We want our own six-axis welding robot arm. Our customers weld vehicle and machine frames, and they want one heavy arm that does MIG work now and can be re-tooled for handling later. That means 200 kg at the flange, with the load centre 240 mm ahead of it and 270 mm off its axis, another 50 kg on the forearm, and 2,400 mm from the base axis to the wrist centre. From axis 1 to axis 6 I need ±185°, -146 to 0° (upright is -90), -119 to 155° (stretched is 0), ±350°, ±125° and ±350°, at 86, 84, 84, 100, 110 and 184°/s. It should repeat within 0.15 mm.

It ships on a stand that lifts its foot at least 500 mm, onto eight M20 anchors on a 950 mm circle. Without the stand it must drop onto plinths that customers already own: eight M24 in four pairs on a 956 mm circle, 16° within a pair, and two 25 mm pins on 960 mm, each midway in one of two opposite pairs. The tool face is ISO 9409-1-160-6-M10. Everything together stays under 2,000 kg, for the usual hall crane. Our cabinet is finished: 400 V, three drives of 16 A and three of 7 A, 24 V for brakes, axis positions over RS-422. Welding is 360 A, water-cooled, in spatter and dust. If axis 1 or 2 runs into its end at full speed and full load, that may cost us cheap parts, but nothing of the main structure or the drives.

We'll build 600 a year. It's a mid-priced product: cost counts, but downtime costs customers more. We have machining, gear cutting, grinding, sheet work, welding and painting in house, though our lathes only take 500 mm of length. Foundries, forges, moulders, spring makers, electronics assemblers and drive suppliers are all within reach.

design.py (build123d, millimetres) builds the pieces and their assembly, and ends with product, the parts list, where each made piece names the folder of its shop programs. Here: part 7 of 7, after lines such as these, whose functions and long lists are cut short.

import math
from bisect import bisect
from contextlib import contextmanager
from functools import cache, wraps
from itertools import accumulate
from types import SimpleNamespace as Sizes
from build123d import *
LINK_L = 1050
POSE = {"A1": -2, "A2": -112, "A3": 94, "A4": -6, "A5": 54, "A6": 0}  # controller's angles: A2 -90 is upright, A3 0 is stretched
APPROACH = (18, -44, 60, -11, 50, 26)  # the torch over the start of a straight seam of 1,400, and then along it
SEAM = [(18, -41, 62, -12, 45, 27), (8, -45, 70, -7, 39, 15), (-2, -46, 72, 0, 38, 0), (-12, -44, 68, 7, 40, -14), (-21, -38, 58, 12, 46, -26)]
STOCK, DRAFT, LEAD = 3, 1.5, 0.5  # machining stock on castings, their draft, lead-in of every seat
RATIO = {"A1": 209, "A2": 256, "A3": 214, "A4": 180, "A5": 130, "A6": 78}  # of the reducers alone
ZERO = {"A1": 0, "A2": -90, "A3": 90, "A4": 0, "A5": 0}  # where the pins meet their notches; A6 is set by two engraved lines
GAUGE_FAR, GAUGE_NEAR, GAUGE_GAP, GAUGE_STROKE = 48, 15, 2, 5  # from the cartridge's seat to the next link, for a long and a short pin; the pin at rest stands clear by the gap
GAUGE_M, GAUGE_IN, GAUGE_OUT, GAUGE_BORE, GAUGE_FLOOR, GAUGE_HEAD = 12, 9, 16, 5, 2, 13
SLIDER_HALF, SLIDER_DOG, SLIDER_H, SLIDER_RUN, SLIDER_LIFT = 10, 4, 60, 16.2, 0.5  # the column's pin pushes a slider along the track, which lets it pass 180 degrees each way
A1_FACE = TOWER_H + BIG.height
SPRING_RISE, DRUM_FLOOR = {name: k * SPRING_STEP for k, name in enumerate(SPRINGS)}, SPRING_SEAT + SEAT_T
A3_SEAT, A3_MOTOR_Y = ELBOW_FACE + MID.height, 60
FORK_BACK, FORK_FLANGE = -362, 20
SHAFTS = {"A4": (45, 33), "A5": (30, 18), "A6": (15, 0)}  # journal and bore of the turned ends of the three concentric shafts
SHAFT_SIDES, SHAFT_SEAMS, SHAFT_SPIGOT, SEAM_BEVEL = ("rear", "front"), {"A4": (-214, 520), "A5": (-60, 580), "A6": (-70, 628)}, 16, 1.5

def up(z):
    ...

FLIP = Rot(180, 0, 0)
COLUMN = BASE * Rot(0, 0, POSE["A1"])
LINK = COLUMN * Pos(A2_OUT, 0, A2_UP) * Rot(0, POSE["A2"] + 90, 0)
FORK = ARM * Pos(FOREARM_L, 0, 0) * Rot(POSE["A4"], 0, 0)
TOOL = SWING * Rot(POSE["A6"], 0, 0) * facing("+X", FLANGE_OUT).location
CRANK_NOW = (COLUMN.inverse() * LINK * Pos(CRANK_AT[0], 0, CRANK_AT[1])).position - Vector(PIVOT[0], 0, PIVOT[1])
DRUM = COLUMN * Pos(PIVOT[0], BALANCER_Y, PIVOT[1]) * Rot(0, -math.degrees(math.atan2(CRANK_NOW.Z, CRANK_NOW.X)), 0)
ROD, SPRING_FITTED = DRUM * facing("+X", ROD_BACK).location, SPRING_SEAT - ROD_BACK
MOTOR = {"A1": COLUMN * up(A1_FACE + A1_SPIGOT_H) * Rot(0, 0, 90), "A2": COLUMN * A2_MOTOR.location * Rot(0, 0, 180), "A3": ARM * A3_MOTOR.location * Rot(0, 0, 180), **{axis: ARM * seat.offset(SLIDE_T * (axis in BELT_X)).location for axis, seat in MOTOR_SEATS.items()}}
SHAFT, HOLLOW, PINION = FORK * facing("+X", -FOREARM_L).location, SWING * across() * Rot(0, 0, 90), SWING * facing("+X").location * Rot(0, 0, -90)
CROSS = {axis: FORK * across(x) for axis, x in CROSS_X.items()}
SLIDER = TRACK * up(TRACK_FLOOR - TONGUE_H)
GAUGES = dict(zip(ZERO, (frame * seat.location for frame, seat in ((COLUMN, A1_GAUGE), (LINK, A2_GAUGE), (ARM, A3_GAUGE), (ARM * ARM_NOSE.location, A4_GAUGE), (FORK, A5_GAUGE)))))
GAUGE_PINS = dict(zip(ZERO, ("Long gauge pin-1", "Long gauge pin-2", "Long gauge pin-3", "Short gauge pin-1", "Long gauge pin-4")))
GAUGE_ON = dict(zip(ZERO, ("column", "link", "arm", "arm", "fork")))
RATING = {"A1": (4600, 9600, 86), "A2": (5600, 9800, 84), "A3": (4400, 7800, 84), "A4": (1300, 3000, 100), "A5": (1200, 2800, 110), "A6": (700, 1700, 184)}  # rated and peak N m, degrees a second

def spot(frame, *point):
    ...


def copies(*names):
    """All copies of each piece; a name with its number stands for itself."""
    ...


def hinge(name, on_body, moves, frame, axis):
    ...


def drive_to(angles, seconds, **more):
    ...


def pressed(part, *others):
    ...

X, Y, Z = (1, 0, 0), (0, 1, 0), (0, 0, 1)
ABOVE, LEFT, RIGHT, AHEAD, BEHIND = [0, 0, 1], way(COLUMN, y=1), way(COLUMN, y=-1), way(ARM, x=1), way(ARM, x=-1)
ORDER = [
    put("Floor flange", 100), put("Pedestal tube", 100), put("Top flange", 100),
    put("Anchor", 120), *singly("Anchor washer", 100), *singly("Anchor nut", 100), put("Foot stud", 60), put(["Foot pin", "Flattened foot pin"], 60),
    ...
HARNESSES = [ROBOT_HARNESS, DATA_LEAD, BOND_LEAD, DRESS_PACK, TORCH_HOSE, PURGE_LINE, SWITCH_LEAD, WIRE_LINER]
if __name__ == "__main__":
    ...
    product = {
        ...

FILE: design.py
        "joins": [  # dowels (m6) and shaft seals are drawn at their nominal size, without their interference
            ["Pedestal tube-1", "Floor flange-1", "weld"], ["Pedestal tube-1", "Top flange-1", "weld"],  # MAG fillet welds
            *pressed("Top flange-1", "Foot pin", "Flattened foot pin"), *[[f"Gauge clip-{k}", pin, "snap"] for k, pin in enumerate(GAUGE_PINS.values(), 1)],
            *pressed("Column-1", "A1 dowel"), *pressed("Link arm-1", "A2 dowel", "A3 dowel"), *pressed("Wrist housing-1", "A4 dowel"), *pressed("A5 reducer carrier-1", "A5 dowel"), *pressed("A6 reducer carrier-1", "A6 dowel"),
            *pressed("A1 reducer case-1", "Track dowel"), *pressed("A2 reducer case-1", "Post dowel"), *pressed("Stop slider-1", "A1 buffer"), *pressed("Stop post-1", "A2 buffer-1"), *pressed("Stop post-2", "A2 buffer-2"),
            *pressed("Column-1", "Stop pin", "Bracket pin", "A2 input seal"), *pressed("Balancer drum-1", "Trunnion bush", "Rod bush", "Rod wiper"),
            *pressed("Arm-1", "A3 input seal", "Carrier pin", "Tube bearing outer"), *pressed("Tool flange-1", "Tool pin"), *pressed("Feed motor-1", "Feed encoder"),
            *[[f"{axis} {side} spline-1", f"{axis} drive shaft-1", "weld"] for axis in SHAFTS for side in SHAFT_SIDES],  # orbital TIG through the whole wall; dressed flush, tempered and straightened before grinding
            *pressed("A4 rear spline-1", "Tube bearing inner", "Large needle bearing"), *pressed("A4 front spline-1", "Tube seal"), *pressed("Wrist housing-1", "A4 input seal"),
            *pressed("A5 rear spline-1", "Steady bearing", "Rear needle bearing"), *pressed("A5 front spline-1", "Hollow shaft bearing inner-1", "Front needle bearing", "Inner shaft seal-1"),
            *pressed("Long bevel shaft-1", "Cross bearing inner-1", "Cross bearing inner-2"),
            *pressed("Short bevel shaft-1", "Cross bearing inner-3", "Cross bearing inner-4"),
            *pressed("Pinion shaft-1", "Pinion bearing inner-1", "Pinion bearing inner-2"),
            *pressed("Hollow bevel shaft-1", "Small needle bearing", "Inner shaft seal-2", "Hollow shaft bearing inner-2", "Belt bearing inner"),
            *pressed("Fork-1", "End cap", "Nose bearing", "Cross shaft seal", "Cross bearing outer"), *pressed("Bearing plate-1", "Hollow shaft bearing outer-1"),
            *pressed("Swing housing-1", "Pinion bearing outer"), *pressed("Trunnion-1", "Trunnion bearing inner", "Hollow shaft seal", "Hollow shaft bearing outer-2", "Belt bearing outer"),
        ],
        "joints": [
            # The ranges are the controller's. Buffers stand just beyond those of A1, A2, A3 and A5.
            hinge("A1", "base", "column", COLUMN * up(A1_FACE), Z), hinge("A2", "column", "link", LINK, Y), hinge("A3", "link", "arm", LINK * Pos(0, A3_SEAT, LINK_L), Y),
            hinge("A4", "arm", "fork", FORK * Pos(FORK_BACK, 0, 0), X), hinge("A5", "fork", "swing", FORK, Y), hinge("A6", "swing", "flange", TOOL, Z),
            hinge("A1 rotor", "column", "A1 rotor", MOTOR["A1"], Z), hinge("A2 rotor", "column", "A2 rotor", MOTOR["A2"], Z), hinge("A3 rotor", "arm", "A3 rotor", MOTOR["A3"], Z),
            # The wrist's shafts also run in one another, and the rotor of A6 in its motor on the arm. Each is hinged on the link from which its turn is counted
            hinge("A4 shaft", "fork", "A4 shaft", SHAFT, Z), hinge("A4 rotor", "arm", "A4 rotor", MOTOR["A4"] * FLIP, Z),
            hinge("A5 input", "swing", "A5 input", FORK, Y), hinge("A5 cross", "fork", "A5 cross", CROSS["A5"], Z), hinge("A5 shaft", "fork", "A5 shaft", SHAFT, Z), hinge("A5 rotor", "arm", "A5 rotor", MOTOR["A5"] * FLIP, Z),
            hinge("A6 input", "swing", "A6 input", PINION, Z), hinge("A6 hollow", "swing", "A6 hollow", HOLLOW, Z), hinge("A6 cross", "fork", "A6 cross", CROSS["A6"], Z), hinge("A6 rotor", "fork", "A6 rotor", SHAFT, Z),
            {**hinge("balancer", "column", "drum", DRUM, Y), "range": [-18, 8]},
            {**hinge("balancer rod", "drum", "rod", DRUM, X), "type": "slide", "range": [-19, 204]},
            {**hinge("stop slider", "base", "stop slider", SLIDER, Z), "range": [-SLIDER_RUN, SLIDER_RUN]},
            *[{**hinge(f"{axis} gauge", GAUGE_ON[axis], f"{axis} gauge", place, Z), "type": "slide", "range": [LEAD - GAUGE_STROKE, 0], "after": {axis: ZERO[axis] - POSE[axis]}} for axis, place in GAUGES.items()],
        ],
        "stops": [{"joint": "stop slider", "at": side * SLIDER_RUN, "between": [buffer, "Stop track-1"]} for side, buffer in zip((-1, 1), copies("A1 buffer"))],
        "followers": [{"joint": "stop slider", "between": ["Stop slider-1", "Stop pin-1"], "pushed": True}],
        "loops": [{"between": ["rod", "link"], "at": spot(DRUM, CRANK_NOW.length, 0, 0), "axis": LEFT}],
        "springs": [
            *[{"copy": f"{name}-1", "from": ["rod", spot(ROD, 0, 0, rise)], "to": ["drum", spot(ROD, 0, 0, SPRING_FITTED - rise)]} for name, rise in SPRING_RISE.items()],
            *[{"copy": f"Gauge spring-{axis[1]}", "from": [GAUGE_ON[axis], spot(place, 0, 0, GAUGE_FLOOR)], "to": [f"{axis} gauge", spot(place, 0, 0, GAUGE_HEAD)]} for axis, place in GAUGES.items()],
        ],
        "couples": [
            *[{"follows": follower, "drive": axis, "ratio": sign * RATIO[axis], "between": [f"{axis} input gear-1", f"{axis} reducer carrier-1"], "unit": True}
              for axis, follower, sign in (("A1", "A1 rotor", 1), ("A2", "A2 rotor", 1), ("A3", "A3 rotor", -1), ("A4", "A4 shaft", -1), ("A5", "A5 input", -1), ("A6", "A6 input", 1))],
            {"follows": "A4 rotor", "drive": "A4 shaft", "between": ["Motor pulley-1", "A4 shaft pulley-1"], "belt": "Motor belt-1"},
            {"follows": "A5 cross", "drive": "A5 input", "between": ["Cross pulley-1", "A5 input pulley-1"], "belt": "A5 belt-1"},
            {"follows": "A5 shaft", "drive": "A5 cross", "ratio": 1, "between": ["Hollow bevel gear-1", "Bevel gear-1"]},
            {"follows": "A5 rotor", "drive": "A5 shaft", "between": ["Motor pulley-2", "A5 shaft pulley-1"], "belt": "Motor belt-2"},
            {"follows": "A6 hollow", "drive": "A6 input", "ratio": -1, "between": ["Hollow bevel gear-2", "Bevel gear-3"]},
            {"follows": "A6 cross", "drive": "A6 hollow", "between": ["Cross pulley-2", "Hollow pulley-1"], "belt": "A6 belt-1"},
            {"follows": "A6 rotor", "drive": "A6 cross", "ratio": 1, "between": ["Bevel gear-4", "Bevel gear-2"]},
        ],
        # The motor of A6 turns with A5 as well as with A4
        "drives": [{"joint": axis, "by": [f"{axis} stator-1", f"{axis} rotor-1"], "rated": rated, "peak": peak, "speed": speed, "brake": True, **({"with": "A4"} if axis in ("A5", "A6") else {})} for axis, (rated, peak, speed) in RATING.items()],
        "tools": [{"on": "Tool flange-1", "at": spot(TOOL, 0, 0, 0), "payload_kg": 200}],
        "tolerances": {"together": [["Balancer bracket", "Column"], ["Motor carrier", "Arm"]]},  # each is screwed on and lined up first, and its pin holes are then reamed through both pieces
        "harnesses": HARNESSES,
        "order": ORDER,
        "stands": False,
        "mounted": ["Floor flange-1", *copies("Anchor")],  # the anchors' 170 in the concrete aren't drawn
        "show": [drive_to(APPROACH, 1.4), drive_to(SEAM[0], 0.4), *[drive_to(angles, 0.7, steady=True) for angles in SEAM[1:]], drive_to(POSE.values(), 1.4)],
        "spec": {"mates": [["Tool flange-1", "PCD 160"]], "grams": 1490000},
    }
